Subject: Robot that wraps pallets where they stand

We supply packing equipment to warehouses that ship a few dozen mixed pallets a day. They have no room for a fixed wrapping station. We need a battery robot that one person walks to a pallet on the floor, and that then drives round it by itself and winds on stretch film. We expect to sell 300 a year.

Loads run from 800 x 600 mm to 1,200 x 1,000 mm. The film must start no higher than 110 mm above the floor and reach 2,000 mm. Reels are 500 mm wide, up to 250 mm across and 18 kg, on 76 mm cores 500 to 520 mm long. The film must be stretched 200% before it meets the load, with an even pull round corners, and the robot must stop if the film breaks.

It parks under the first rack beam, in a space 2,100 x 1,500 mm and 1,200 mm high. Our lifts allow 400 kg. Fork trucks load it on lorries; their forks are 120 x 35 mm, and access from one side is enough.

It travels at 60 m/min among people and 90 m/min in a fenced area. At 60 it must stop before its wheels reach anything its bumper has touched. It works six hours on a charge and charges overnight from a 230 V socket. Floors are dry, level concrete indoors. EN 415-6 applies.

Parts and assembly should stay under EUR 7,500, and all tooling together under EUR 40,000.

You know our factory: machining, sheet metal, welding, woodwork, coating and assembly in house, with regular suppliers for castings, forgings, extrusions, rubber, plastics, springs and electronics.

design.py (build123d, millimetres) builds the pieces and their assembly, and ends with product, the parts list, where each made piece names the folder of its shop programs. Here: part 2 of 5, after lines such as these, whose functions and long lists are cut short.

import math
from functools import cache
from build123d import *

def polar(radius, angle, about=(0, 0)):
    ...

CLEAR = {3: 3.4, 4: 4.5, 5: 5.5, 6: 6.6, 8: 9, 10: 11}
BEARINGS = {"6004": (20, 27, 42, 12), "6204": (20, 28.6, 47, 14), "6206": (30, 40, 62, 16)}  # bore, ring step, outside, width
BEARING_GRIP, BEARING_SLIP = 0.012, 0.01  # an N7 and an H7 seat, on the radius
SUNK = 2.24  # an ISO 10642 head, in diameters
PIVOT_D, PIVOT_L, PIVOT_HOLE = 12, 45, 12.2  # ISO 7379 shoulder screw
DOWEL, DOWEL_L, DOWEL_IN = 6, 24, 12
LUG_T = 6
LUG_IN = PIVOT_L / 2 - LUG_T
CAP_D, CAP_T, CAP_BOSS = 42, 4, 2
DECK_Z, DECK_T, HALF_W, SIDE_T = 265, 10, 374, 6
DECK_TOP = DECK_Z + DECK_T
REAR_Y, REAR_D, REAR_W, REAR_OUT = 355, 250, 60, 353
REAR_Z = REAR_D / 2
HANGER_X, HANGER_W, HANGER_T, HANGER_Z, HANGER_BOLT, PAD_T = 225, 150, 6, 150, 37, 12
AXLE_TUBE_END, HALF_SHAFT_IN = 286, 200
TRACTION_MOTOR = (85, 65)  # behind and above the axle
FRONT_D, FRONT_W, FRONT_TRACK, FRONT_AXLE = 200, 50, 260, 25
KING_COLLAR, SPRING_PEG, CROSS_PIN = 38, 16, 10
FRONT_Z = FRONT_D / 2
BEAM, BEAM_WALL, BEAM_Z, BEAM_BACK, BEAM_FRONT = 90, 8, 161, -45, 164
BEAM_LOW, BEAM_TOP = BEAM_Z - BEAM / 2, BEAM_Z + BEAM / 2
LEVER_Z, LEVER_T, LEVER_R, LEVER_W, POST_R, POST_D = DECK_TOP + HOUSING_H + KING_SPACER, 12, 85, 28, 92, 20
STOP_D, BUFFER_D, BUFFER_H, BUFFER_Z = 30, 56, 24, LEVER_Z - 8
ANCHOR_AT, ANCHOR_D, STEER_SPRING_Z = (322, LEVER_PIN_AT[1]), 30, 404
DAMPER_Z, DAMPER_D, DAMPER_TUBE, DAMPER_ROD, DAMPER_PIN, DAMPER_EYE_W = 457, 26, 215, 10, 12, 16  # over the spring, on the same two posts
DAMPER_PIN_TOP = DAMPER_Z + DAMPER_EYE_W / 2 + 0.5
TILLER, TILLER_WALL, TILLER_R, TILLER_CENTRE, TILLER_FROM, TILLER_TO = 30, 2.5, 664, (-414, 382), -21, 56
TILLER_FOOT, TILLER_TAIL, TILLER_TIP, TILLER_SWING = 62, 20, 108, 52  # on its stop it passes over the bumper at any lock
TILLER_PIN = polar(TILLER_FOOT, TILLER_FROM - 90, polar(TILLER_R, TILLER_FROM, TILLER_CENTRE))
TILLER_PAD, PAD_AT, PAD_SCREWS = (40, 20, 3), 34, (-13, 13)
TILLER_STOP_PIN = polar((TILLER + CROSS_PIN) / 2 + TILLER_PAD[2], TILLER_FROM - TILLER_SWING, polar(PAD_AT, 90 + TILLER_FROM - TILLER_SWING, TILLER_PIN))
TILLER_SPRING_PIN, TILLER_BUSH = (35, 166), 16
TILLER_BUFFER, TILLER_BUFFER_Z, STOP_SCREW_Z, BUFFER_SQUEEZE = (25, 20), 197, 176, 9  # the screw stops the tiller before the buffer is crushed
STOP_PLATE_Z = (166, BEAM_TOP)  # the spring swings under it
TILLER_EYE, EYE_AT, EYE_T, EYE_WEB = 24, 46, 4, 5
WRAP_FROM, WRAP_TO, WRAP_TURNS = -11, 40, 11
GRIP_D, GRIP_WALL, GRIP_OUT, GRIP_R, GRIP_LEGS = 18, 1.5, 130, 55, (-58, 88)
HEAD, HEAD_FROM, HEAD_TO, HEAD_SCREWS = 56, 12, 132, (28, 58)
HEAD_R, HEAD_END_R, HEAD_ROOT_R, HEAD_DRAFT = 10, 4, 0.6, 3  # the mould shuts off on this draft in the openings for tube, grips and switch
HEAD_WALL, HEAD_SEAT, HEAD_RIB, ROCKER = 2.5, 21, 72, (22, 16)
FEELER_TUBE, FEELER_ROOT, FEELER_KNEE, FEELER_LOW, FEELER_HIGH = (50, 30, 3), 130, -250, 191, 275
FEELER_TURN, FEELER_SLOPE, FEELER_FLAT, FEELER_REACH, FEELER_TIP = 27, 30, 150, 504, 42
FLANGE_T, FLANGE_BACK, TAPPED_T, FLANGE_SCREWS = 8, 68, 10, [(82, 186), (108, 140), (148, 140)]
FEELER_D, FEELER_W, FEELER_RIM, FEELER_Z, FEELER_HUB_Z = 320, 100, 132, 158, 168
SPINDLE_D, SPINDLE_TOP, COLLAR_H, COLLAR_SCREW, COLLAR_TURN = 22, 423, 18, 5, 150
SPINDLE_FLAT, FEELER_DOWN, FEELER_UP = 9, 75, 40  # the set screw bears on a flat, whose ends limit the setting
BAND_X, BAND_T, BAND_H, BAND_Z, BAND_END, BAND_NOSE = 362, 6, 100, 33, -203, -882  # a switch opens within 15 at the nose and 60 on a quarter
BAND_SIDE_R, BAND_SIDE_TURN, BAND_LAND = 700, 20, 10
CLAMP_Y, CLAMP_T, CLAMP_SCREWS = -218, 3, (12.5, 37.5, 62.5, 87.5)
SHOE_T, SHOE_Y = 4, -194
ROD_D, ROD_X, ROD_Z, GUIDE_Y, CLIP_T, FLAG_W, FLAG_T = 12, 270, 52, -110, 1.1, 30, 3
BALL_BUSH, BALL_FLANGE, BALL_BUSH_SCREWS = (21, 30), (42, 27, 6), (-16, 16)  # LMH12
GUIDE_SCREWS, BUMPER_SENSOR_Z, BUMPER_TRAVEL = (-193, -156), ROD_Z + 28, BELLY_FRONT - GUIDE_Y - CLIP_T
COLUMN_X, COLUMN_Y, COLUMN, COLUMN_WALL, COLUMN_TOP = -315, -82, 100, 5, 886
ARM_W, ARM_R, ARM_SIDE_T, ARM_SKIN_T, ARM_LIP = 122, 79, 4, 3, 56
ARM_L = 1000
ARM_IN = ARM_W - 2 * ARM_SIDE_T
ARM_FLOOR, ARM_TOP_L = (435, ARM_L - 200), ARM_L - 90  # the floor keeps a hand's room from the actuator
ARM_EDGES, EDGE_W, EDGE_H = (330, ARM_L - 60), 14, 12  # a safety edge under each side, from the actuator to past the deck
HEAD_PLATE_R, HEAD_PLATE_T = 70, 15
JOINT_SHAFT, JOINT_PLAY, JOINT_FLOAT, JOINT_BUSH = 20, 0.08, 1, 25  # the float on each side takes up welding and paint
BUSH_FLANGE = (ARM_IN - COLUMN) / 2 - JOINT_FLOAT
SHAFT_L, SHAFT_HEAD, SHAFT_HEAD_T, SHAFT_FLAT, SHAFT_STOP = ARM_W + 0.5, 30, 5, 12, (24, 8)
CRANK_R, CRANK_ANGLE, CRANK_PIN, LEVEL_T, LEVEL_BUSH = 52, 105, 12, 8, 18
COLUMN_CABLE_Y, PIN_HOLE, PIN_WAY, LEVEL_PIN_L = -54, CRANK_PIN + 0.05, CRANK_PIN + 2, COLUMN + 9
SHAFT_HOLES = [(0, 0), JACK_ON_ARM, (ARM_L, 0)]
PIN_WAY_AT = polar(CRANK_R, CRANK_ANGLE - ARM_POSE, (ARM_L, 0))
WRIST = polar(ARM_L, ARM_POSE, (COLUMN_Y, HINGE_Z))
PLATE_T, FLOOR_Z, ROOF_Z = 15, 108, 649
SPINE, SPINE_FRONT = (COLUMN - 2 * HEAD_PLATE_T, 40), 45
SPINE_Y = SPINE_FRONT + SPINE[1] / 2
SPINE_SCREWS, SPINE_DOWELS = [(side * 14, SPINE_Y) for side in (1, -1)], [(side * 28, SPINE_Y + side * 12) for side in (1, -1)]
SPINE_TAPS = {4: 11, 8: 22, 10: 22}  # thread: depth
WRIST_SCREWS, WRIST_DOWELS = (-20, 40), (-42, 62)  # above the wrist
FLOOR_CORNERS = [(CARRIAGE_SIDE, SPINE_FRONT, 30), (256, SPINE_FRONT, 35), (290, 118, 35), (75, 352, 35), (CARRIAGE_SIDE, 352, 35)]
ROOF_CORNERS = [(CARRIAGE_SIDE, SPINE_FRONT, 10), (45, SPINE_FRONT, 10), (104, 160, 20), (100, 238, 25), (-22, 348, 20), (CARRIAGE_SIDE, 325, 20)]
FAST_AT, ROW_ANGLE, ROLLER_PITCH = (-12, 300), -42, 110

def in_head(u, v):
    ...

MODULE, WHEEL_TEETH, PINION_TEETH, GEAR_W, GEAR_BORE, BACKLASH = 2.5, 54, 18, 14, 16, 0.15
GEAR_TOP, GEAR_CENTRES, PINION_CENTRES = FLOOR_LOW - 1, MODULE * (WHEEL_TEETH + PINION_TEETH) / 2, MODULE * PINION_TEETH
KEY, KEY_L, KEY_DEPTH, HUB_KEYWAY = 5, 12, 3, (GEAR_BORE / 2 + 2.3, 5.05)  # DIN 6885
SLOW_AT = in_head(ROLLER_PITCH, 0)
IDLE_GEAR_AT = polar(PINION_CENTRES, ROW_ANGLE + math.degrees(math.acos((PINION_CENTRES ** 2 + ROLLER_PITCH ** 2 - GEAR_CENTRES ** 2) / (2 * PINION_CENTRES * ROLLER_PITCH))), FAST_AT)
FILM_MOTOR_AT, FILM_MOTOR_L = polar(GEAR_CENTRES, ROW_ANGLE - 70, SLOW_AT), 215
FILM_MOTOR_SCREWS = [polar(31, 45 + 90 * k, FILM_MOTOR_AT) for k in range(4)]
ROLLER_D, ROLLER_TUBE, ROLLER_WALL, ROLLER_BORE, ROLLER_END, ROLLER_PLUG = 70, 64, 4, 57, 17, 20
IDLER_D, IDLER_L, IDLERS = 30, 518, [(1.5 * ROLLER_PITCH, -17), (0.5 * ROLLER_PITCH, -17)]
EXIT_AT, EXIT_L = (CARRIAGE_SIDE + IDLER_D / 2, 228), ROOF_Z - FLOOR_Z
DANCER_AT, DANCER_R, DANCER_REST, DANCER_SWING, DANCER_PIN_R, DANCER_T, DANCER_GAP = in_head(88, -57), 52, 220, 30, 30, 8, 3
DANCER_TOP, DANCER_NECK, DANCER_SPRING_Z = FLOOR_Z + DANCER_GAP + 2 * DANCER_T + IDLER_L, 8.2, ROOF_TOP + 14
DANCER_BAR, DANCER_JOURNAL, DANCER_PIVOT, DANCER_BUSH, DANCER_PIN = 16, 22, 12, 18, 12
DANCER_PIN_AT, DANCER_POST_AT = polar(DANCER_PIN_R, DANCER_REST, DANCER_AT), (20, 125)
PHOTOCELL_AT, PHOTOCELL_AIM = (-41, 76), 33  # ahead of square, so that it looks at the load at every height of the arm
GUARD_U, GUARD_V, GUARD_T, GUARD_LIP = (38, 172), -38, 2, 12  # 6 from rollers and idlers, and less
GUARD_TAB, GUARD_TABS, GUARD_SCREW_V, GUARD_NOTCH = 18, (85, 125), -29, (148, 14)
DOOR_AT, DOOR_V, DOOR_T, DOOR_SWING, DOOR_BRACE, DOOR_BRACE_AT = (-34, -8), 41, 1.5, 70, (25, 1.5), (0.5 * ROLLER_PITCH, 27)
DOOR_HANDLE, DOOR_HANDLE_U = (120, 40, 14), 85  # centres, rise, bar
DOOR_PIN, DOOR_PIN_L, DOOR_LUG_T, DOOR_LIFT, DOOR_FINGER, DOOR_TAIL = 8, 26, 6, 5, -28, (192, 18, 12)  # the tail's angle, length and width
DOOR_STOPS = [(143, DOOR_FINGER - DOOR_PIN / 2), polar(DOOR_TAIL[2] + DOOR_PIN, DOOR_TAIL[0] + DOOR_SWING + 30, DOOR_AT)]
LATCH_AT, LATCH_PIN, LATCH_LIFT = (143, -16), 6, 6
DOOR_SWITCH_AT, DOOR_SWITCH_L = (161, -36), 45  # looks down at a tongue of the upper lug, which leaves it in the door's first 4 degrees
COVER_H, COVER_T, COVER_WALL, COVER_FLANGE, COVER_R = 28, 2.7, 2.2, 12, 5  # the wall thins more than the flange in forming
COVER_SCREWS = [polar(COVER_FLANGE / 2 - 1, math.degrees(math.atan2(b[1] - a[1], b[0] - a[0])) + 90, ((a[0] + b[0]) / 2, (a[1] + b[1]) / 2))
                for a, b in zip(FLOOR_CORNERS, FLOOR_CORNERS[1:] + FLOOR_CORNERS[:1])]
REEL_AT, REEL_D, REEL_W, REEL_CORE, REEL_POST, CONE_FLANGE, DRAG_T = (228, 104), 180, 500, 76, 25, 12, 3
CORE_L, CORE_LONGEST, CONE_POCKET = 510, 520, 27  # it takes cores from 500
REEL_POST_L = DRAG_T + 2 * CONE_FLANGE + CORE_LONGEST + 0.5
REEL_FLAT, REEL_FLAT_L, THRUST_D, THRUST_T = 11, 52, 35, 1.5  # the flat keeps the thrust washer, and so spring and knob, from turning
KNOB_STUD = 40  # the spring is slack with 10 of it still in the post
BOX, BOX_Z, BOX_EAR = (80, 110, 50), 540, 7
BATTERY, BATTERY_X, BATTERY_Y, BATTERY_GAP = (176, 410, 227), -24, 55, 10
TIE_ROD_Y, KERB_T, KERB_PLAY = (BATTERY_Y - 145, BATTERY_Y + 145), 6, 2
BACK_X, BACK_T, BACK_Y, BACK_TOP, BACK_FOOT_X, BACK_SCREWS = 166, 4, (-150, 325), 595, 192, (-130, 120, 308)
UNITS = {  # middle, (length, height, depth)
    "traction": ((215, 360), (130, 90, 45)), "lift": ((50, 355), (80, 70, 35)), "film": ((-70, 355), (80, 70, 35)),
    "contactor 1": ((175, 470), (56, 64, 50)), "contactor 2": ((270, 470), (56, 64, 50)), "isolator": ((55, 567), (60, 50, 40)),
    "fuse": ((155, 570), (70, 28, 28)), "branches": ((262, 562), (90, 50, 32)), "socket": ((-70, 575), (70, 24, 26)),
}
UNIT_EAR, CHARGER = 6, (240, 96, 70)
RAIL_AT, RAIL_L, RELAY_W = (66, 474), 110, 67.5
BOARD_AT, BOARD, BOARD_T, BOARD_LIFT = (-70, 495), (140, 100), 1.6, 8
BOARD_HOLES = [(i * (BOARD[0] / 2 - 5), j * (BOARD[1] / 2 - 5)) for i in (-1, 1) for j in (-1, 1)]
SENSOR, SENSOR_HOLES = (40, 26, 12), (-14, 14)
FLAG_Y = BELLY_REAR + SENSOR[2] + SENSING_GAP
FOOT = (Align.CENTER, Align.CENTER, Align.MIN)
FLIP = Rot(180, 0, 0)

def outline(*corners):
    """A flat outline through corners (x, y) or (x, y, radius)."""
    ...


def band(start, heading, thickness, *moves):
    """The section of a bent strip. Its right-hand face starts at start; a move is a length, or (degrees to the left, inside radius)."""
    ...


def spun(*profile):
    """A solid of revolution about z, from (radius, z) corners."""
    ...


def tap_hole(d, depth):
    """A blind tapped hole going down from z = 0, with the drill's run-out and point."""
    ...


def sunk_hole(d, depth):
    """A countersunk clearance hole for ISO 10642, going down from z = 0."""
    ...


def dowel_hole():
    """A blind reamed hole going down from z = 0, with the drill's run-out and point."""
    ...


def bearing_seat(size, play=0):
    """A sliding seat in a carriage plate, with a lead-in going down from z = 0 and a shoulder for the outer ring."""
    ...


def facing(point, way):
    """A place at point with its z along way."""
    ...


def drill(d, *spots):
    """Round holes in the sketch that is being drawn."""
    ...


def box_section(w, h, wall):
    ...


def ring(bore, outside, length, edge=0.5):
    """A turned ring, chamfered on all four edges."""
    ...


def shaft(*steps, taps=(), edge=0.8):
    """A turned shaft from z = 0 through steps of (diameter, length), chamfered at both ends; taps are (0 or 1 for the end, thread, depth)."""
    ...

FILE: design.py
def spring_post(foot, spigot, bar):
    """A post that stands at z = foot, with a neck for the steering spring and a pin for the damper's eye."""
    neck, shoulder = 8, DAMPER_Z - DAMPER_EYE_W / 2
    return shaft((12, spigot), (bar, STEER_SPRING_Z - neck / 2 - foot), (SPRING_PEG, neck), (bar, shoulder - STEER_SPRING_Z - neck / 2),
                 (DAMPER_PIN, DAMPER_PIN_TOP - shoulder), taps=[(1, 6, 13)])


def make_lever_pin():
    return spring_post(LEVER_Z + LEVER_T, LEVER_T, POST_D)


@cache
def make_stop_post():
    return shaft((12, DECK_T), (STOP_D, BUFFER_Z + BUFFER_H - DECK_TOP))


def make_anchor_post():
    return spring_post(DECK_TOP, DECK_T, ANCHOR_D)


def make_beam():
    with BuildPart() as part:
        extrude(Plane.YZ.offset(BEAM_BACK) * box_section(BEAM, BEAM, BEAM_WALL), BEAM_FRONT - BEAM_BACK)
        Hole(12.5)
        with Locations(facing((TILLER_SPRING_PIN[0], 0, TILLER_SPRING_PIN[1] - BEAM_Z), (0, 1, 0))):
            Hole(CROSS_PIN / 2 + 0.1)
        with Locations(*[facing((x, -BEAM / 2, z - BEAM_Z), (0, -1, 0)) for x, z in FLANGE_SCREWS]):
            Hole(4, BEAM_WALL + 1)
    return part.part


@cache
def make_lug():
    x, z = TILLER_STOP_PIN
    with BuildPart() as part:
        with BuildSketch():
            add(outline((-34, BEAM_LOW), (-34, 70, 12), (170, 70, 60), (x - 6, z - 12, 12), (x + 12, z - 12, 8), (x + 12, z + 20, 20), (TILLER_PIN[0] + 16, BEAM_LOW, 24)))
            with Locations((0, FRONT_Z + 20)):
                SlotCenterToCenter(40, FRONT_AXLE + 0.2, rotation=90, mode=Mode.SUBTRACT)
            add(drill(PIVOT_HOLE, TILLER_PIN) + drill(CROSS_PIN + 0.2, TILLER_STOP_PIN), mode=Mode.SUBTRACT)
        extrude(amount=LUG_T)
    return part.part


def make_cross_pin(length):
    with BuildPart() as part:
        Cylinder(CROSS_PIN / 2, length, align=FOOT)
    return part.part


def make_stop_plate():
    low, high = STOP_PLATE_Z
    with BuildPart() as part:
        with BuildSketch():
            with Locations((0, (low + high) / 2)):
                RectangleRounded(BEAM - 8, high - low, 6)
            add(drill(8, (0, STOP_SCREW_Z), (0, TILLER_BUFFER_Z)), mode=Mode.SUBTRACT)
        extrude(amount=TAPPED_T)
    return part.part


def make_front_axle():
    return shaft((20, FRONT_W - 0.5), (FRONT_AXLE, FRONT_TRACK - FRONT_W), (20, FRONT_W - 0.5), taps=[(0, 10, 24), (1, 10, 24)])


@cache
def make_wheel_spacer():
    return ring(20.2, 26, FRONT_W - 2 * BEARINGS["6204"][3])


@cache
def make_end_cap():
    r = CLEAR[10] / 2
    with BuildPart() as part:
        add(spun((r, 0), (13.5, 0), (13.5, CAP_BOSS), (CAP_D / 2, CAP_BOSS), (CAP_D / 2, CAP_BOSS + CAP_T - 1), (CAP_D / 2 - 1, CAP_BOSS + CAP_T), (r, CAP_BOSS + CAP_T)))
    return part.part


# ======== Tiller
def make_tiller():
    """Lies in z = 0 as (ahead, up)."""
    start = polar(TILLER_TAIL, TILLER_FROM - 90, TILLER_PIN)
    bend = [polar(TILLER_R, angle, TILLER_CENTRE) for angle in (TILLER_FROM, 0, TILLER_TO)]
    with BuildPart() as part:
        with BuildLine() as path:
            Line(start, bend[0])
            ThreePointArc(*bend)
            Line(bend[2], polar(TILLER_TIP, TILLER_TO + 90, bend[2]))
        sweep(Plane((*start, 0), x_dir=(0, 0, 1), z_dir=(*polar(1, TILLER_FROM + 90), 0)) * box_section(TILLER, TILLER, TILLER_WALL), path.wire())
        with Locations(TILLER_PIN):
            Hole(TILLER_BUSH / 2)
        with Locations(*[facing((*polar(x, TILLER_TO + 90, bend[2]), 0), (*polar(1, TILLER_TO), 0)) for x in HEAD_SCREWS]):
            Cylinder(2, TILLER + 2, mode=Mode.SUBTRACT)
        with Locations(*[facing((*polar(TILLER / 2, TILLER_FROM, polar(PAD_AT + step, TILLER_FROM + 90, TILLER_PIN)), 0), (*polar(1, TILLER_FROM), 0)) for step in PAD_SCREWS]):
            Hole(2.5, TILLER_WALL + 1)
    return part.part


def make_tiller_pad():  # spreads the stop pin's load on the tube
    with BuildPart() as part:
        with BuildSketch():
            RectangleRounded(*TILLER_PAD[:2], 3)
            add(drill(CLEAR[5], *[(x, 0) for x in PAD_SCREWS]), mode=Mode.SUBTRACT)
        extrude(amount=TILLER_PAD[2])
    return part.part


def make_tiller_bush():
    return ring(PIVOT_D + 0.06, TILLER_BUSH + 0.04, 2 * LUG_IN - 0.4, 0.4)


def make_tiller_eye():
    with BuildPart() as part:
        with BuildSketch():
            add(outline((0, -11), (0, 11), (-TILLER_EYE, 11, 10), (-TILLER_EYE, -11, 10)))
            add(drill(12, (EYE_WEB + 6 - TILLER_EYE, 0)), mode=Mode.SUBTRACT)
        extrude(amount=EYE_T)
    return part.part


@cache
def make_grip():
    half, out = (GRIP_LEGS[1] - GRIP_LEGS[0]) / 2, GRIP_OUT - TILLER / 2
    with BuildPart() as part:
        with BuildLine() as path:
            FilletPolyline((-half, 0), (-half, out), (half, out), (half, 0), radius=GRIP_R)
        with BuildSketch(Plane.XZ):
            with Locations((-half, 0)):
                Circle(GRIP_D / 2)
                Circle(GRIP_D / 2 - GRIP_WALL, mode=Mode.SUBTRACT)
        sweep(path=path.wire())
    return part.part


def handle_body(inset):
    """The outside of a handle half, or the room inside it."""
    with BuildPart(mode=Mode.PRIVATE) as body:
        with BuildSketch(), Locations(((HEAD_FROM + HEAD_TO) / 2, 0)):
            Rectangle(HEAD_TO - HEAD_FROM - 2 * inset, HEAD - 2 * inset)
        extrude(amount=HEAD / 2 - inset, taper=HEAD_DRAFT)
        fillet(body.edges().filter_by(lambda e: e.center().Z > 1 and e.center().X > HEAD_FROM + HEAD_R), HEAD_R - inset)
        fillet(body.faces().sort_by(Axis.X)[0].edges().filter_by(lambda e: e.center().Z > 1), HEAD_END_R - inset)
    return body.part


def screw_wells():
    return [Pos(x, 0) * spun((0, 0), (1.9, 0), (2.15, HEAD_SEAT), (3.8, HEAD_SEAT), (4, HEAD / 2), (0, HEAD / 2)) for x in HEAD_SCREWS]


def make_handle_half(lower):
    """x runs along the tiller's tip; the halves meet on z = 0, and their bosses stand on the tube."""
    def notch(width, height, start, length):
        return Solid.extrude(Plane.YZ.offset(start) * outline((-width / 2 - 0.02 * height, 0), (width / 2 + 0.02 * height, 0), (width / 2, height), (-width / 2, height)).face(), (length, 0, 0))
    foot, roof, floor = TILLER / 2, HEAD / 2 - 1, HEAD_SEAT - 2.2
    boss = [(3.8, foot), (3.9, floor), (5.9, floor), (6.1, roof)] if lower else [(3.3, foot), (3.5, roof)]
    with BuildPart() as part:
        add(handle_body(0))
        add(handle_body(HEAD_WALL), mode=Mode.SUBTRACT)
        with BuildSketch(Plane.XY.offset(HEAD / 2)), Locations((HEAD_RIB, 0)):
            Rectangle(1.9, HEAD)
        extrude(amount=-HEAD / 2, taper=0.6)
        add(handle_body(0), mode=Mode.INTERSECT)
        add(notch(TILLER + 0.1, foot + 0.02, 0, TILLER_TIP), mode=Mode.SUBTRACT)
        add(notch(ROCKER[0] + 0.1, ROCKER[1] / 2 + 0.05, TILLER_TIP, HEAD_TO), mode=Mode.SUBTRACT)
        with Locations((GRIP_LEGS[1], 0, 0)):
            Cylinder(GRIP_D / 2 + 0.2, HEAD + 2, rotation=(90, 0, 0), mode=Mode.SUBTRACT)
        add([Pos(x, 0) * spun((0, foot), *boss, (0, roof)) for x in HEAD_SCREWS])
        lining = [face for face in handle_body(HEAD_WALL).faces() if face.center().Z > 1]
        roots = part.edges().filter_by(lambda e: (e @ 0.5).Z > 1 and (e.is_closed or abs((e @ 0.5).X - HEAD_RIB) < 1))
        fillet([edge for edge in roots if any(face.distance_to(edge @ 0.5) < 0.001 for face in lining)], HEAD_ROOT_R)
        add(screw_wells() if lower else [Pos(x, 0) * spun((0, foot), (1.45, foot), (1.35, foot + 10.5), (0, foot + 10.5)) for x in HEAD_SCREWS], mode=Mode.SUBTRACT)
    return part.part


# ======== Feeler
def make_feeler_flange():
    with BuildPart() as part:
        with BuildSketch():
            add(outline((FLANGE_BACK, 124, 6), (BEAM_FRONT, 124, 6), (BEAM_FRONT, BEAM_TOP + 4, 6), (FLANGE_BACK, BEAM_TOP + 4, 6)))
            add(drill(CLEAR[8], *FLANGE_SCREWS), mode=Mode.SUBTRACT)
        extrude(amount=FLANGE_T)
    return part.part


FEELER_RISE = (FEELER_HIGH - FEELER_LOW) / math.sin(math.radians(FEELER_SLOPE))
FEELER_CREST = FEELER_FLAT + FEELER_RISE * math.cos(math.radians(FEELER_SLOPE))
FEELER_CUTS = {  # length, then (mitre, bevel) of the start and of the end
    "root": (-FEELER_KNEE - BEAM / 2 - FLANGE_T, (0, 0), (-FEELER_TURN / 2, 0)),
    "low": (FEELER_FLAT, (FEELER_TURN / 2, 0), (0, -FEELER_SLOPE / 2)),
    "rise": (FEELER_RISE, (0, FEELER_SLOPE / 2), (0, FEELER_SLOPE / 2)),
    "tip": (FEELER_REACH + FEELER_TIP - FEELER_CREST, (0, -FEELER_SLOPE / 2), (0, 0)),
}


def make_feeler_tube(which):
    length, *cuts = FEELER_CUTS[which]
    with BuildPart() as part:
        extrude(Plane.YZ.offset(-20) * box_section(*FEELER_TUBE), length + 40)
        for x, keep, (mitre, bevel) in zip((0, length), (Keep.TOP, Keep.BOTTOM), cuts):
            split(bisect_by=Plane((x, 0, 0), z_dir=(1, -math.tan(math.radians(mitre)), -math.tan(math.radians(bevel)))), keep=keep)
        if which == "tip":
            with Locations((length - FEELER_TIP, 0, 0)):
                Hole(SPINDLE_D / 2 + 0.1)
    return part.part


def make_feeler_end():
    with BuildPart() as part:
        with BuildSketch():
            RectangleRounded(FEELER_TUBE[0] + 6, FEELER_TUBE[1] + 6, 5)
            Circle(5, mode=Mode.SUBTRACT)
        extrude(amount=TAPPED_T)
    return part.part


SPINDLE_LOW = FEELER_HUB_Z - FRONT_W / 2 + 0.5
FLAT_FROM, FLAT_L = FEELER_HIGH - FEELER_UP - 5 - SPINDLE_LOW, FEELER_UP + FEELER_DOWN + 10


def make_spindle():
    seat = FRONT_W - 0.5 + COLLAR_H
    with BuildPart() as part:
        add(shaft((20, seat), (SPINDLE_D, SPINDLE_TOP - SPINDLE_LOW - seat), taps=[(0, 10, 24)]))
        with Locations((SPINDLE_FLAT, 0, FLAT_FROM)):
            Box(5, SPINDLE_D, FLAT_L, align=(Align.MIN, Align.CENTER, Align.MIN), mode=Mode.SUBTRACT)
    return part.part


def make_spindle_collar():
    with BuildPart() as part:
        add(ring(20.1, 28, COLLAR_H, 0.3))
        with Locations(facing((14, 0, COLLAR_H / 2), (1, 0, 0))):
            Hole(COLLAR_SCREW / 2, 6)
    return part.part


# ======== Bumper
def make_band():
    """Lies with its first straight on z = 0 and bends up about y."""
    turn = math.radians(BAND_SIDE_TURN)
    nose_r = (BAND_X - BAND_SIDE_R * (1 - math.cos(turn)) - BAND_LAND * math.sin(turn)) / math.cos(turn)
    straight = BAND_END - BAND_NOSE - BAND_SIDE_R * math.sin(turn) - BAND_LAND * math.cos(turn) - nose_r * (1 - math.sin(turn))
    side = (BAND_SIDE_TURN, BAND_SIDE_R - BAND_T)
    with BuildPart() as part:
        extrude(Plane.XZ * band((0, 0), 0, BAND_T, straight, side, BAND_LAND, (180 - 2 * BAND_SIDE_TURN, nose_r - BAND_T), BAND_LAND, side, straight), -BAND_H)
        with Locations(*[(BAND_END - CLAMP_Y, z) for z in CLAMP_SCREWS]):
            Hole(CLEAR[4] / 2)
    return part.part


@cache
def make_clamp_strip():
    with BuildPart() as part:
        with BuildSketch():
            RectangleRounded(18, BAND_H, 2)
            add(drill(CLEAR[4], *[(0, z - BAND_H / 2) for z in CLAMP_SCREWS]), mode=Mode.SUBTRACT)
        extrude(amount=CLAMP_T)
    return part.part


def angle_section(first, second, t, radius):
    """An L with its outside corner at the origin: one leg along -x, the other up."""
    return band((-first, 0), 0, t, first - radius - t, (90, radius), second - radius - t)


@cache
def make_shoe():
    reach = BAND_X - BAND_T - ROD_X
    with BuildPart() as part:
        extrude(Plane.XZ * angle_section(SHOE_Y - CLAMP_Y + 12, reach + 12, SHOE_T, 5), BAND_H / 2, both=True)
        with Locations(*[(CLAMP_Y - SHOE_Y, z - BAND_H / 2) for z in CLAMP_SCREWS]):
            Hole(2)
        with Locations(*[facing((0, side * (BAND_Z + BAND_H / 2 - ROD_Z), reach), (1, 0, 0)) for side in (1, -1)]):
            Hole(CLEAR[6] / 2)
    return part.part


@cache
def make_bumper_guide():
    with BuildPart() as part:
        extrude(Plane.XZ * angle_section(GUIDE_Y - GUIDE_SCREWS[0] + 10, HALF_W - ROD_X + 24, SHOE_T, 5), 20, both=True)
        with Locations(*[(y - GUIDE_Y, 0) for y in GUIDE_SCREWS]):
            Hole(2)
        with Locations(facing((0, 0, HALF_W - ROD_X), (1, 0, 0))):
            Hole(ROD_D / 2 + 0.75)
        with Locations(*[facing((0, 0, HALF_W - ROD_X + step), (1, 0, 0)) for step in BALL_BUSH_SCREWS]):
            Hole(2)
    return part.part


@cache
def make_bumper_rod():
    groove = CLIP_T + 0.05  # DIN 6799
    return shaft((ROD_D, GUIDE_Y - SHOE_Y), (9, groove), (ROD_D, FLAG_Y - GUIDE_Y - groove), taps=[(0, 6, 15), (1, 6, 15)], edge=0.5)


@cache
def make_bumper_flag():  # covers its switch until the bumper is pushed
    with BuildPart() as part:
        with BuildSketch():
            with Locations((0, (BUMPER_SENSOR_Z - ROD_Z) / 2)):
                RectangleRounded(FLAG_W, BUMPER_SENSOR_Z - ROD_Z + SENSOR[1], 5)
            Circle(CLEAR[6] / 2, mode=Mode.SUBTRACT)
        extrude(amount=FLAG_T)
    return part.part


@cache
def make_bumper_rest():
    with BuildPart() as part:
        with BuildSketch():
            add(outline((0, -20), (0, 20), (-40, 20, 6), (-40, -20, 6)))
        extrude(amount=SHOE_T)
    return part.part


# ======== Arm
@cache
def make_arm_side():
    with BuildPart() as part:
        with BuildSketch():
            with Locations((ARM_L / 2, 0)):
                SlotCenterToCenter(ARM_L, 2 * ARM_R)
            add(drill(JOINT_SHAFT, *SHAFT_HOLES), mode=Mode.SUBTRACT)
            add(drill(PIN_WAY, PIN_WAY_AT), mode=Mode.SUBTRACT)  # way in for the level pin
        extrude(amount=ARM_SIDE_T)
    return part.part


def make_arm_top():
    """Lies outside down, with the lip rolled up at x = 0."""
    with BuildPart() as part:
        extrude(Plane.XZ * band((-ARM_TOP_L, 0), 0, ARM_SKIN_T, ARM_TOP_L, (ARM_LIP, ARM_R - ARM_SKIN_T)), ARM_IN / 2, both=True)
    return part.part


def make_arm_floor():  # its four prongs widen the sides for the safety edges
    (first, last), (front, rear), outer, inner = ARM_EDGES, ARM_FLOOR, ARM_IN / 2, ARM_W / 2 - EDGE_W
    half = [(front, inner, 10), (first, inner, 3), (first, outer), (last, outer), (last, inner, 3), (rear, inner, 10)]
    with BuildPart() as part:
        with BuildSketch():
            add(outline(*half, *[(c[0], -c[1], *c[2:]) for c in half[::-1]]))
        extrude(amount=ARM_SKIN_T)
    return part.part


@cache
def make_joint_shaft():  # the flat on its head lies against a stop on the arm
    with BuildPart() as part:
        add(shaft((SHAFT_HEAD, SHAFT_HEAD_T), (JOINT_SHAFT - JOINT_PLAY, SHAFT_L), taps=[(1, 8, 18)], edge=1))
        with Locations((SHAFT_FLAT, 0, 0)):
            Box(5, SHAFT_HEAD, SHAFT_HEAD_T, align=(Align.MIN, Align.CENTER, Align.MIN), mode=Mode.SUBTRACT)
    return part.part


@cache
def make_shaft_stop():
    with BuildPart() as part:
        Box(*SHAFT_STOP[::-1], SHAFT_HEAD_T, align=(Align.MIN, Align.CENTER, Align.MIN))
    return part.part


@cache
def make_joint_bush():  # its flange stands above z = 0
    bore, r, rim, foot = JOINT_SHAFT / 2, JOINT_BUSH / 2 + 0.02, 16, 0.5 - HEAD_PLATE_T
    with BuildPart() as part:
        add(spun((bore + 0.5, foot), (r - 0.5, foot), (r, foot + 0.5), (r, 0), (rim, 0), (rim, BUSH_FLANGE - 1), (rim - 1, BUSH_FLANGE), (bore + 1, BUSH_FLANGE), (bore, BUSH_FLANGE - 1), (bore, foot + 0.5)))
    return part.part


def make_level_rod():
    with BuildPart() as part:
        with BuildSketch():
            with Locations((ARM_L / 2, 0)):
                Rectangle(ARM_L, 20)
            with Locations((0, 0), (ARM_L, 0)):
                Circle(16)
                Circle(LEVEL_BUSH / 2, mode=Mode.SUBTRACT)
        extrude(amount=LEVEL_T)
    return part.part


@cache
def make_level_pin():
    groove, middle = (9, CLIP_T + 0.05), COLUMN + 1.5  # DIN 6799
    end = (CRANK_PIN, (LEVEL_PIN_L - middle) / 2 - groove[1])
    return shaft(end, groove, (CRANK_PIN, middle), groove, end, edge=0.5)


LEVEL_BUSH_L = COLUMN - 2 * HEAD_PLATE_T - 1.5


@cache
def make_level_bush():
    return ring(CRANK_PIN + 0.06, LEVEL_BUSH + 0.04, LEVEL_BUSH_L)


# ======== Film carriage
BOX_SCREWS = [BOX_Z + side * (BOX[1] / 2 + BOX_EAR) for side in (1, -1)]


def make_spine():
    """Stands on z = 0 as it does in the carriage's plan."""
    ends, wrist = ((0, -1), (ROOF_Z - FLOOR_Z, 1)), WRIST[1] - FLOOR_Z
    with BuildPart() as part:
        with Locations((0, SPINE_Y)):
            Box(*SPINE, ROOF_Z - FLOOR_Z, align=FOOT)
        for hole, on_ends in ((tap_hole(10, SPINE_TAPS[10]), SPINE_SCREWS), (dowel_hole(), SPINE_DOWELS)):
            add([facing((*at, z), (0, 0, out)) * hole for at in on_ends for z, out in ends], mode=Mode.SUBTRACT)
        for hole, on_sides in ((tap_hole(8, SPINE_TAPS[8]), WRIST_SCREWS), (dowel_hole(), WRIST_DOWELS)):
            add([facing((out * SPINE[0] / 2, SPINE_Y, wrist + z), (out, 0, 0)) * hole for z in on_sides for out in (1, -1)], mode=Mode.SUBTRACT)
        add([facing((0, SPINE_FRONT, z - FLOOR_Z), (0, -1, 0)) * tap_hole(4, SPINE_TAPS[4]) for z in BOX_SCREWS], mode=Mode.SUBTRACT)
    return part.part


def carriage_plate(sketch, sunk, seats, play=0):
    """A plate with both rollers' bearing seats opening to +z; its screws are sunk from below."""
    with BuildPart() as part:
        extrude(sketch, PLATE_T, dir=(0, 0, 1))
        add([Pos(*spot, PLATE_T) * bearing_seat("6004", play) for spot in seats], mode=Mode.SUBTRACT)
        for d, spots in sunk:
            for spot in spots:
                add(facing((*spot, 0), (0, 0, -1)) * sunk_hole(d, PLATE_T), mode=Mode.SUBTRACT)
    return part.part


GUARD_HOLES = [in_head(u, GUARD_SCREW_V) for u in GUARD_TABS]


def make_floor_plate():
    with BuildSketch() as sketch:
        add(outline(*FLOOR_CORNERS))
        add(drill(DANCER_BUSH, DANCER_AT) + drill(DOOR_PIN, *[in_head(*at) for at in (DOOR_AT, *DOOR_STOPS)]) + drill(DOWEL, *SPINE_DOWELS), mode=Mode.SUBTRACT)
        add(drill(40.2, FILM_MOTOR_AT) + drill(10, IDLE_GEAR_AT) + drill(4, *COVER_SCREWS), mode=Mode.SUBTRACT)
    return carriage_plate(sketch.sketch, [(10, SPINE_SCREWS + [REEL_AT]), (8, [EXIT_AT]), (5, FILM_MOTOR_SCREWS), (4, GUARD_HOLES)], (SLOW_AT, FAST_AT))


def over(*spots):
    return [(-x, *others) for x, *others in spots]


ROOF_SENSORS = [(DANCER_AT, DANCER_REST - DANCER_SWING / 2 + 90), (PHOTOCELL_AT, 180 + PHOTOCELL_AIM)]
ROLLER_FLOAT = 0.5  # over the upper bearings


def make_roof_plate():
    """Drawn upside down, as it lies on the machine."""
    slot = over(DANCER_PIN_AT, polar(DANCER_PIN_R, DANCER_REST - DANCER_SWING, DANCER_AT))
    with BuildSketch() as sketch:
        add(outline(*over(*ROOF_CORNERS)))
        with Locations(Pos((Vector(slot[0]) + Vector(slot[1])) / 2) * Rot(0, 0, 90 + DANCER_SWING / 2 - DANCER_REST)):
            SlotCenterToCenter(math.dist(*slot) - 3.5, DANCER_PIN + 3.5, mode=Mode.SUBTRACT)
        add(drill(DANCER_BUSH, *over(DANCER_AT)) + drill(DANCER_PIN, *over(DANCER_POST_AT)) + drill(DOOR_PIN, *over(in_head(*DOOR_AT))), mode=Mode.SUBTRACT)
        add(drill(12, *over(in_head(*LATCH_AT), in_head(*DOOR_SWITCH_AT))), mode=Mode.SUBTRACT)
        add(drill(DOWEL, *over(*SPINE_DOWELS)) + drill(4, *over(*[polar(step, turn, at) for at, turn in ROOF_SENSORS for step in SENSOR_HOLES])), mode=Mode.SUBTRACT)
    return carriage_plate(sketch.sketch, [(10, over(*SPINE_SCREWS)), (8, over(EXIT_AT)), (4, over(*GUARD_HOLES))], over(SLOW_AT, FAST_AT), ROLLER_FLOAT)


ROLLER_L = ROOF_Z - FLOOR_Z - 2 * ROLLER_END


@cache
def make_roller_tube():
    r, seat, deep = ROLLER_TUBE / 2, ROLLER_BORE / 2, ROLLER_PLUG + 1
    end = [(r - ROLLER_WALL, deep), (seat, deep), (seat, 0.5), (seat + 0.5, 0), (r, 0)]
    with BuildPart() as part:
        add(spun(*end, *[(a, ROLLER_L - z) for a, z in end[::-1]]))
    return part.part


JOURNAL = [(ROLLER_BORE + 0.09, ROLLER_PLUG), (ROLLER_TUBE, 3), (26, ROLLER_END - 3)]
GEAR_SEAT = ROLLER_PLUG + ROLLER_END + FLOOR_Z - GEAR_TOP  # from the plug's inner end
KEY_MIDDLE = GEAR_W - 0.1 - KEY_L / 2


@cache
def make_idle_journal():
    return shaft(*JOURNAL, (20, BEARINGS["6004"][3]))


@cache
def make_drive_journal():
    with BuildPart() as part:
        add(shaft(*JOURNAL, (20, FLOOR_Z - GEAR_TOP), (GEAR_BORE - 0.02, GEAR_W - 0.5), taps=[(1, 6, 13)], edge=0.5))
        with BuildSketch(Plane.YZ.offset(GEAR_BORE / 2 - KEY_DEPTH)):
            with Locations((0, GEAR_SEAT + KEY_MIDDLE + 4)):
                SlotOverall(KEY_L + 8, KEY, rotation=90)
        extrude(amount=KEY, mode=Mode.SUBTRACT)
    return part.part


@cache
def make_gear(teeth):
    pitch = MODULE * teeth / 2
    base, tip, root = pitch * math.cos(math.radians(20)), pitch + MODULE, pitch - 1.25 * MODULE

    def half_tooth(r):
        a = math.acos(min(base / r, 1))
        return math.degrees((math.pi * MODULE / 2 - BACKLASH) / (2 * pitch) + math.tan(math.radians(20)) - math.radians(20) - math.tan(a) + a)
    start = max(base, root)
    flank, edges = [start + (tip - start) * (k / 5) ** 1.5 for k in range(6)], []
    for k in range(teeth):
        at, step, foot = 360 * k / teeth, 360 / teeth, half_tooth(start)
        edges += [Edge.make_spline([Vector(polar(r, at + side * half_tooth(r))) for r in flank]) for side in (-1, 1)]
        edges += [Edge.make_line(polar(root, at + side * foot), polar(start, at + side * foot)) for side in (-1, 1) if start > root]
        edges.append(Edge.make_three_point_arc(*[polar(tip, at + side * half_tooth(tip)) for side in (-1, 0, 1)]))
        edges.append(Edge.make_three_point_arc(*[polar(root, at + a) for a in (foot, step / 2, step - foot)]))
    with BuildPart() as part:
        extrude(Face(Wire.combine(edges)[0]), GEAR_W, dir=(0, 0, 1))
        Hole(GEAR_BORE / 2)
        Box(*HUB_KEYWAY, GEAR_W, align=(Align.MIN, Align.CENTER, Align.MIN), mode=Mode.SUBTRACT)
    return part.part

@cache
def make_dancer_arm():
    with BuildPart() as part:
        with BuildSketch():
            with Locations((DANCER_R / 2, 0)):
                SlotCenterToCenter(DANCER_R, 26)
            add(drill(DANCER_PIVOT + 0.2, (0, 0)) + drill(DANCER_PIN, (DANCER_PIN_R, 0)), mode=Mode.SUBTRACT)
        extrude(amount=DANCER_T)
        add(Pos(DANCER_R, 0, DANCER_T) * sunk_hole(8, DANCER_T), mode=Mode.SUBTRACT)
    return part.part


def make_dancer_shaft():
    journal = (DANCER_PIVOT - 0.04, DANCER_JOURNAL)
    return shaft(journal, (DANCER_BAR, IDLER_L), journal, edge=0.5)


def tray(first, last, t, lip, *far_side):
    """The section of a sheet that lies on y = 0 from first to last, with a lip folded up 45 degrees at first; far_side is the fold and the lip at last."""
    turn, radius = 45, 2
    start = polar(lip, 180 - turn, polar(radius + t, 270 - turn, (first, radius + t)))
    return band(start, -turn, t, lip, (turn, radius), last - first, (far_side[0], radius), far_side[1])


def make_nip_guard():
    """Lies outside down, with x along the head and y from roof to floor; its lips and tabs stand toward the rollers."""
    height, corner = ROOF_Z - FLOOR_Z, 2 * GUARD_T
    tab = angle_section(2 * corner, GUARD_TAB, GUARD_T, GUARD_T)
    with BuildPart() as part:
        extrude(Plane.XZ.offset(corner - height) * tray(*GUARD_U, GUARD_T, GUARD_LIP, 45, GUARD_LIP), height - 2 * corner, dir=(0, -1, 0))
        for y, out in ((0, -1), (height, 1)):
            with Locations((GUARD_NOTCH[0], y)):  # for the tongues of the door's lugs
                Box(GUARD_U[1], 2 * GUARD_NOTCH[1], 4 * GUARD_LIP, align=(Align.MIN, Align.CENTER, Align.CENTER), mode=Mode.SUBTRACT)
            for u in GUARD_TABS:
                extrude(Plane((u, y, 0), x_dir=(0, out, 0), z_dir=(out, 0, 0)) * tab, GUARD_TAB / 2, both=True)
                with Locations(facing((u, y, GUARD_SCREW_V - GUARD_V + GUARD_T), (0, out, 0))):
                    Hole(2.7, GUARD_T + 1)  # for a clinch nut
    return part.part


DOOR_FLAT = (-14, 134)
DOOR_HANDLE_SCREWS = [(DOOR_HANDLE_U, side * DOOR_HANDLE[0] / 2) for side in (1, -1)]


def make_door():
    """Lies outside down, with x along the head."""
    with BuildPart() as part:
        extrude(Plane.XZ * tray(*DOOR_FLAT, DOOR_T, 12, 48, 54), IDLER_L / 2, both=True)
        with Locations(*DOOR_HANDLE_SCREWS):
            Hole(CLEAR[6] / 2)
    return part.part


@cache
def make_door_lug():
    """Carries both idlers on fingers that pass beside the rollers' journals; the far finger has a tongue for the door switch."""
    (far, _), (near, _), inner, outer, finger, link_angle = *IDLERS, 22, DOOR_V + 4, 15, 66
    tongue_u, tongue_v, link = DOOR_SWITCH_AT[0] - 9, DOOR_SWITCH_AT[1] - 7, (outer - 10 - DOOR_AT[1]) / math.sin(math.radians(link_angle))
    start = polar(link, link_angle, DOOR_AT)[0]
    with BuildPart() as part:
        with BuildSketch():
            add(outline((start, inner), (near - finger, inner, 5), (near - finger, DOOR_FINGER, 10), (near + finger, DOOR_FINGER, 10), (near + finger, inner, 5),
                        (LATCH_AT[0] - 10, inner, 5), (LATCH_AT[0] - 10, DOOR_FINGER, 5), (tongue_u, DOOR_FINGER, 3), (tongue_u, tongue_v, 3), (far + 12, tongue_v, 5),
                        (far + 12, 2, 10), (DOOR_FLAT[1] + 4, outer, 10), (start, outer)))
            for angle, length, width in ((link_angle, link, 20), DOOR_TAIL):
                with Locations(Pos(*polar(length / 2, angle, DOOR_AT)) * Rot(0, 0, angle)):
                    SlotCenterToCenter(length, width)
            add(drill(DOOR_PIN + 0.1, DOOR_AT) + drill(LATCH_PIN + 0.2, LATCH_AT) + drill(CLEAR[8], *IDLERS), mode=Mode.SUBTRACT)
        extrude(amount=DOOR_LUG_T)
    return part.part


def make_door_brace():  # keeps the door from twisting
    return make_plain(DOOR_BRACE[0], IDLER_L, DOOR_BRACE[0] - 2 * DOOR_BRACE[1])


def cover_outline(inset):
    """The floor plate's outline seen from below, moved in by inset."""
    with BuildSketch(mode=Mode.PRIVATE) as sketch:
        add(outline(*over(*FLOOR_CORNERS)))
        if inset:
            offset(amount=-inset)
    return sketch.sketch


def cover_body(inset):
    """The cover's outside, or the room inside it, upside down."""
    with BuildPart(mode=Mode.PRIVATE) as body:
        extrude(cover_outline(COVER_FLANGE + inset), COVER_H - inset, dir=(0, 0, 1), taper=4)
        fillet(body.edges().group_by(Axis.Z)[-1], COVER_R - inset)
    return body.part


def make_gear_cover():
    with BuildPart() as part:
        add(cover_body(0))
        extrude(cover_outline(0), COVER_T, dir=(0, 0, 1))
        fillet(part.faces().filter_by(Plane.XY).sort_by(Axis.Z)[1].inner_wires()[0].edges(), 1.5)
        add(cover_body(COVER_WALL), mode=Mode.SUBTRACT)
        with Locations(*over(*COVER_SCREWS)):
            Hole(CLEAR[4] / 2)
    return part.part


def make_reel_post():
    with BuildPart() as part:
        add(shaft((REEL_POST, REEL_POST_L), taps=[(0, 10, 20), (1, 10, KNOB_STUD + 3)]))
        with Locations((REEL_FLAT, 0, REEL_POST_L)):
            Box(5, REEL_POST, REEL_FLAT_L, align=(Align.MIN, Align.CENTER, Align.MAX), mode=Mode.SUBTRACT)
    return part.part


def make_thrust_washer():  # lies between the reel's spring and the upper cone
    with BuildPart() as part:
        with BuildSketch():
            Circle(THRUST_D / 2)
            with BuildSketch(mode=Mode.SUBTRACT):
                Circle(REEL_POST / 2 + 0.2)
                with Locations((REEL_FLAT + 0.2, 0)):
                    Rectangle(5, REEL_POST, align=(Align.MIN, Align.CENTER), mode=Mode.SUBTRACT)
        extrude(amount=THRUST_T)
    return part.part


@cache
def make_reel_cone():
    bore, spigot = REEL_POST / 2 + 0.1, REEL_CORE / 2 - 0.1  # fits the 76 mm film core
    with BuildPart() as part:
        add(spun((19, 0), (43, 0), (45, 2), (45, CONE_FLANGE), (spigot, CONE_FLANGE), (spigot, 36), (spigot - 8, 54), (bore + 1, 54), (bore, 53),
                 (bore, CONE_POCKET), (18, CONE_POCKET), (18, 1)))
    return part.part


def make_drag_washer():
    with BuildPart() as part:
        Cylinder(35, DRAG_T, align=FOOT)
        Hole(REEL_POST / 2 + 0.25)
    return part.part


# ======== Electrics
def unit_screws(name):
    (y, z), size = UNITS[name]
    return [(y + side * (size[0] / 2 + UNIT_EAR), z) for side in (-1, 1)]


RAIL_SCREWS = [(RAIL_AT[0] + side * (RAIL_L / 2 - 10), RAIL_AT[1]) for side in (-1, 1)]
BOARD_SCREWS = [(BOARD_AT[0] + a, BOARD_AT[1] + b) for a, b in BOARD_HOLES]


def make_back_plate():
    """Lies on its back, with x along the robot and y down to its foot."""
    with BuildPart() as part:
        extrude(Plane.YZ.offset(-BACK_Y[1]) * angle_section(BACK_TOP - DECK_TOP, BACK_FOOT_X - BACK_X + 14, BACK_T, 4), BACK_Y[1] - BACK_Y[0])
        with BuildSketch():
            add(drill(4, *[(-y, DECK_TOP - z) for y, z in RAIL_SCREWS + [spot for name in UNITS for spot in unit_screws(name)]]))
            add(drill(3, *[(-y, DECK_TOP - z) for y, z in BOARD_SCREWS]))
        extrude(amount=BACK_T, mode=Mode.SUBTRACT)
        with Locations(*[facing((-y, 0, BACK_FOOT_X - BACK_X), (0, 1, 0)) for y in BACK_SCREWS]):
            Hole(CLEAR[6] / 2)
    return part.part


def make_battery_strap():
    with BuildPart() as part:
        with BuildSketch():
            RectangleRounded(50, TIE_ROD_Y[1] - TIE_ROD_Y[0] + 40, 8)
            add(drill(CLEAR[8], *[(0, y - BATTERY_Y) for y in TIE_ROD_Y]), mode=Mode.SUBTRACT)
        extrude(amount=KERB_T)
    return part.part


def make_board():
    with BuildPart() as part:
        Box(*BOARD, BOARD_T, align=FOOT)
        with Locations(*BOARD_HOLES):
            Hole(1.6)
    return part.part


# ======== Standard parts
NUT_AF = {4: 7, 5: 8, 6: 10, 8: 13, 10: 16, 12: 17}


@cache
def make_screw(standard, d, length):
    r = d / 2
    shank = [(0, -length), (r - 0.5, -length), (r, 0.5 - length)]
    with BuildPart() as part:
        if standard == "ISO4762":
            head, top = {3: 5.5, 4: 7, 5: 8.5, 6: 10, 8: 13, 10: 16}[d] / 2, d
            add(spun(*shank, (r, 0), (head, 0), (head, 0.9 * d), (head - 0.1 * d, d), (0, d)))
        elif standard == "ISO7380":
            head, top = {3: 5.7, 4: 7.6, 5: 9.5, 6: 10.5, 8: 14}[d] / 2, 0.55 * d
            add(spun(*shank, (r, 0), (head, 0), (head, 0.15 * top), (0.9 * head, 0.4 * top), (0.7 * head, 0.75 * top), (0.4 * head, top), (0, top)))
        elif standard == "ISO10642":
            top = 0
            add(spun(*shank, (r, -0.62 * d), (SUNK * d / 2, 0), (0, 0)))
        elif standard == "TAPPING":
            top = 0.7 * d
            add(spun(*shank, (r, 0), (d, 0), (d, 0.6 * top), (0.6 * d, top), (0, top)))
        elif standard == "STUD":
            add(FLIP * spun(*shank, (r, 0), (0, 0)))
        else:
            top = 0
            add(spun(*shank, (r, 0), (0, 0)))
        if standard == "ISO4017":
            with BuildSketch():
                RegularPolygon(NUT_AF[d] / 2, 6, major_radius=False)
            extrude(amount=0.64 * d)
        elif standard not in ("ROD", "STUD"):
            with BuildSketch(Plane.XY.offset(top)):
                RegularPolygon((0.4 if standard == "ISO4762" else 0.28) * d, 6, major_radius=False)
            extrude(amount=-0.35 * d, mode=Mode.SUBTRACT)
    return part.part


@cache
def make_nut(d, locking=True, thin=False):
    height = ({8: 4, 10: 5, 12: 4} if thin else {4: 3.2, 8: 6.8, 10: 8.4})[d]
    with BuildPart() as part:
        with BuildSketch():
            RegularPolygon(NUT_AF[d] / 2, 6, major_radius=False)
        extrude(amount=height)
        if locking:
            Cylinder(0.45 * NUT_AF[d], height + max(0.3 * d, 1.8), align=FOOT)
        Hole(d / 2)
    return part.part


@cache
def make_plain(outside, length, bore=0):
    """A washer, sleeve or dowel."""
    with BuildPart() as part:
        Cylinder(outside / 2, length, align=FOOT)
        if bore:
            Hole(bore / 2)
    return part.part


def make_bearing(size, outer):
    bore, step, outside, width = BEARINGS[size]
    return make_plain(outside, width, step + 0.1) if outer else make_plain(step, width, bore)


@cache
def make_pivot_screw(length):
    with BuildPart() as part:
        add(spun((0, 8), (8, 8), (9, 7), (9, 0), (PIVOT_D / 2, 0), (PIVOT_D / 2, -length), (5, -length), (5, -length - 15), (4, -length - 16), (0, -length - 16)))
        with BuildSketch(Plane.XY.offset(8)):
            RegularPolygon(3, 6, major_radius=False)
        extrude(amount=-4.5, mode=Mode.SUBTRACT)
    return part.part


@cache
def make_clinch_nut():
    with BuildPart() as part:
        add(spun((2, -0.9), (2.7, -0.9), (2.7, 0), (3.95, 0), (3.95, 2), (2, 2)))
    return part.part


def make_gear_bush():  # its flange stands above z = 0
    bore, r = PIVOT_D / 2 + 0.02, GEAR_BORE / 2
    with BuildPart() as part:
        add(spun((bore, -GEAR_W), (r, -GEAR_W), (r, 0), (11, 0), (11, 1), (bore, 1)))
    return part.part


@cache
def make_clip():
    with BuildPart() as part:
        Cylinder(9.25, CLIP_T, align=FOOT)
        Hole(4.5)
        Box(10, 7.6, 3, align=(Align.MIN, Align.CENTER, Align.CENTER), mode=Mode.SUBTRACT)
    return part.part


def make_neck_pin(length):
    """DIN 1469, about the middle of its neck."""
    r, neck = DANCER_PIN / 2, DANCER_NECK / 2
    with BuildPart() as part:
        add(spun((0, 6), (r - 0.5, 6), (r, 5.5), (r, 1.6), (neck, 1.6), (neck, -1.6), (r, -1.6), (r, 6.5 - length), (r - 0.5, 6 - length), (0, 6 - length)))
    return part.part


@cache
def make_grommet(hole, wall, blind=False):  # its lips are drawn narrow
    r, bore = hole / 2, 0 if blind else hole / 2 - 3
    with BuildPart() as part:
        add(spun((bore, -2), (r + 0.7, -2), (r + 0.7, 0), (r, 0), (r, wall), (r + 0.7, wall), (r + 0.7, wall + 2), (bore, wall + 2)))
    return part.part


@cache
def make_flanged_bush():  # ISO 2795; its flange stands above z = 0
    bore, r = DANCER_PIVOT / 2, DANCER_BUSH / 2
    with BuildPart() as part:
        add(spun((bore, -9), (r, -9), (r, 0), (12, 0), (12, DANCER_GAP), (bore, DANCER_GAP)))
    return part.part


def make_earth_lug():
    with BuildPart() as part:
        Cylinder(5, 1, align=FOOT)
        Box(16, 5, 1, align=(Align.MAX, Align.CENTER, Align.MIN))
        with Locations((-8, 0, 0)):
            Box(8, 5, 5, align=(Align.MAX, Align.CENTER, Align.MIN))
        Hole(2.65)
    return part.part


@cache
def make_cable_clip():
    """Holds a cable along y, 8 above its base."""
    with BuildPart() as part:
        Box(26, 20, 2, align=FOOT)
        with Locations(facing((0, 0, 8), (0, 1, 0))):
            Cylinder(7, 10)
            Cylinder(5, 10, mode=Mode.SUBTRACT)
    return part.part


@cache
def make_key():
    with BuildPart() as part:
        with BuildSketch(Plane.YZ):
            SlotOverall(KEY_L, KEY, rotation=90)
        extrude(amount=KEY)
    return part.part


# ======== Bought units
def wheel_blank(d, width, hub):
    """A solid rubber tyre on a dished centre, about z."""
    r, w, rim = d / 2, width / 2, 0.37 * d
    half = [(hub, w), (hub, w - 7), (hub + 10, w - 9), (hub + 14, w - 15), (rim - 12, w - 15), (rim - 7, w - 2), (rim, w - 2), (rim + 1, w - 4), (rim + 4, w)]
    with BuildPart(mode=Mode.PRIVATE) as part:
        with BuildSketch(Plane.XZ):
            add(outline((0, w), *half, (r, w, 9), (r, -w, 9), *[(a, -z) for a, z in half[::-1]], (0, -w)))
        revolve(axis=Axis.Z)
    return part.part


def hub_bore():
    _, _, seat, width = BEARINGS["6204"]
    r = seat / 2 - BEARING_GRIP
    half = [(0, FRONT_W / 2), (r, FRONT_W / 2), (r, FRONT_W / 2 - width), (r - 3, FRONT_W / 2 - width)]
    return spun(*half, *[(r, -z) for r, z in half[::-1]])


@cache
def make_front_wheel():
    with BuildPart() as part:
        add(wheel_blank(FRONT_D, FRONT_W, 30))
        add(hub_bore(), mode=Mode.SUBTRACT)
    return part.part


@cache
def make_rear_wheel():
    with BuildPart() as part:
        add(wheel_blank(REAR_D, REAR_W, 28))
        Hole(12.5)
        Box(15.8, 8, REAR_W, align=(Align.MIN, Align.CENTER, Align.CENTER), mode=Mode.SUBTRACT)  # DIN 6885 keyway
    return part.part


def make_feeler_tyre():
    r, w, rim = FEELER_D / 2, FEELER_W / 2, FEELER_RIM / 2 - 5
    with BuildPart() as part:
        with BuildSketch(Plane.XZ):
            add(outline((rim, -36), (rim + 30, -w, 50), (r - 6, -w, 40), (r - 6, w, 40), (rim + 30, w, 50), (rim, 36)))
        revolve(axis=Axis.Z)
        blocks = []
        for row, tilt in enumerate((-62, -31, 0, 31, 62)):
            out, up = polar(40, tilt, (r - 46, math.copysign(10, tilt) if tilt else 0))
            blocks += [Rot(0, 0, 12 * k + 6 * row) * Pos(out, 0, up) * Rot(0, -tilt, 0) * Rot(45, 0, 0) * Pos(-5, -8.5, -8.5) * Solid.make_box(10.5, 17, 17) for k in range(30)]
        add(blocks)
    return part.part


def make_feeler_rim():
    rim, hub, lift = FEELER_RIM / 2, FRONT_W / 2, FEELER_HUB_Z - FEELER_Z
    with BuildPart() as part:
        add(spun((0, lift + hub), (28, lift + hub), (28, 6), (rim - 14, 6), (rim - 8, 39), (rim - 3, 42), (rim, 42), (rim, 38.5), (rim - 5, 36),
                 (rim - 5, -36), (rim, -38.5), (rim, -42), (rim - 3, -42), (rim - 8, -39), (rim - 14, 0), (28, 0), (28, lift - hub), (0, lift - hub)))
        add(Pos(0, 0, lift) * hub_bore(), mode=Mode.SUBTRACT)
    return part.part


def make_tiller_wrap():
    step = (WRAP_TO - WRAP_FROM) / WRAP_TURNS
    with BuildPart() as part:
        for k in range(WRAP_TURNS):
            with BuildSketch(Plane.XZ.rotated((0, 0, WRAP_FROM + k * step))):
                with Locations((TILLER_R, 0)):
                    RectangleRounded(41 + 2 * (k % 2), 41 + 2 * (k % 2), 10 + k % 2)
                    RectangleRounded(TILLER, TILLER, 2 * TILLER_WALL, mode=Mode.SUBTRACT)
            revolve(axis=Axis.Z, revolution_arc=step)
    return part.part


def make_transaxle():
    """z along the axle to the left, x to the rear, y up."""
    top = HANGER_Z - REAR_Z
    with BuildPart() as part:
        Cylinder(24, 2 * AXLE_TUBE_END)
        with BuildSketch(Plane.XY.offset(-130)) as case:
            Circle(78)
            with Locations(TRACTION_MOTOR):
                Circle(58)
            make_hull()
        extrude(amount=90)
        with Locations((*TRACTION_MOTOR, -40)):
            Cylinder(52, 180, align=FOOT)
            Cylinder(42, 222, align=FOOT)
        with Locations((*TRACTION_MOTOR, 170)):  # brake release lever
            Box(100, 12, 8, align=(Align.MIN, Align.CENTER, Align.CENTER))
        with Locations((TRACTION_MOTOR[0] - 58, TRACTION_MOTOR[1] + 10, 110)):
            Box(30, 34, 44)
        with Locations((0, top - PAD_T / 2, HANGER_X), (0, top - PAD_T / 2, -HANGER_X)):
            Box(2 * HANGER_BOLT + 26, PAD_T, 50)
            with Locations(Pos(HANGER_BOLT, 0, 0) * Rot(90, 0, 0), Pos(-HANGER_BOLT, 0, 0) * Rot(90, 0, 0)):
                Cylinder(CLEAR[10] / 2, PAD_T, mode=Mode.SUBTRACT)
        with Locations((0, 0, AXLE_TUBE_END), (0, 0, -AXLE_TUBE_END)):
            Cylinder(15.05, 2 * (AXLE_TUBE_END - HALF_SHAFT_IN), mode=Mode.SUBTRACT)
    return part.part


@cache
def make_half_shaft():
    shoulder = REAR_OUT - REAR_W - HALF_SHAFT_IN - 0.1
    with BuildPart() as part:
        add(shaft((30, shoulder), (25, REAR_W - 1), taps=[(1, 10, 24)]))
        with Locations((10, 0, shoulder + REAR_W / 2)):
            Box(5.5, 8, 45, align=(Align.MIN, Align.CENTER, Align.CENTER))
    return part.part


JACK_TUBE, JACK_TAIL, JACK_MOTOR = 452, -122, 85
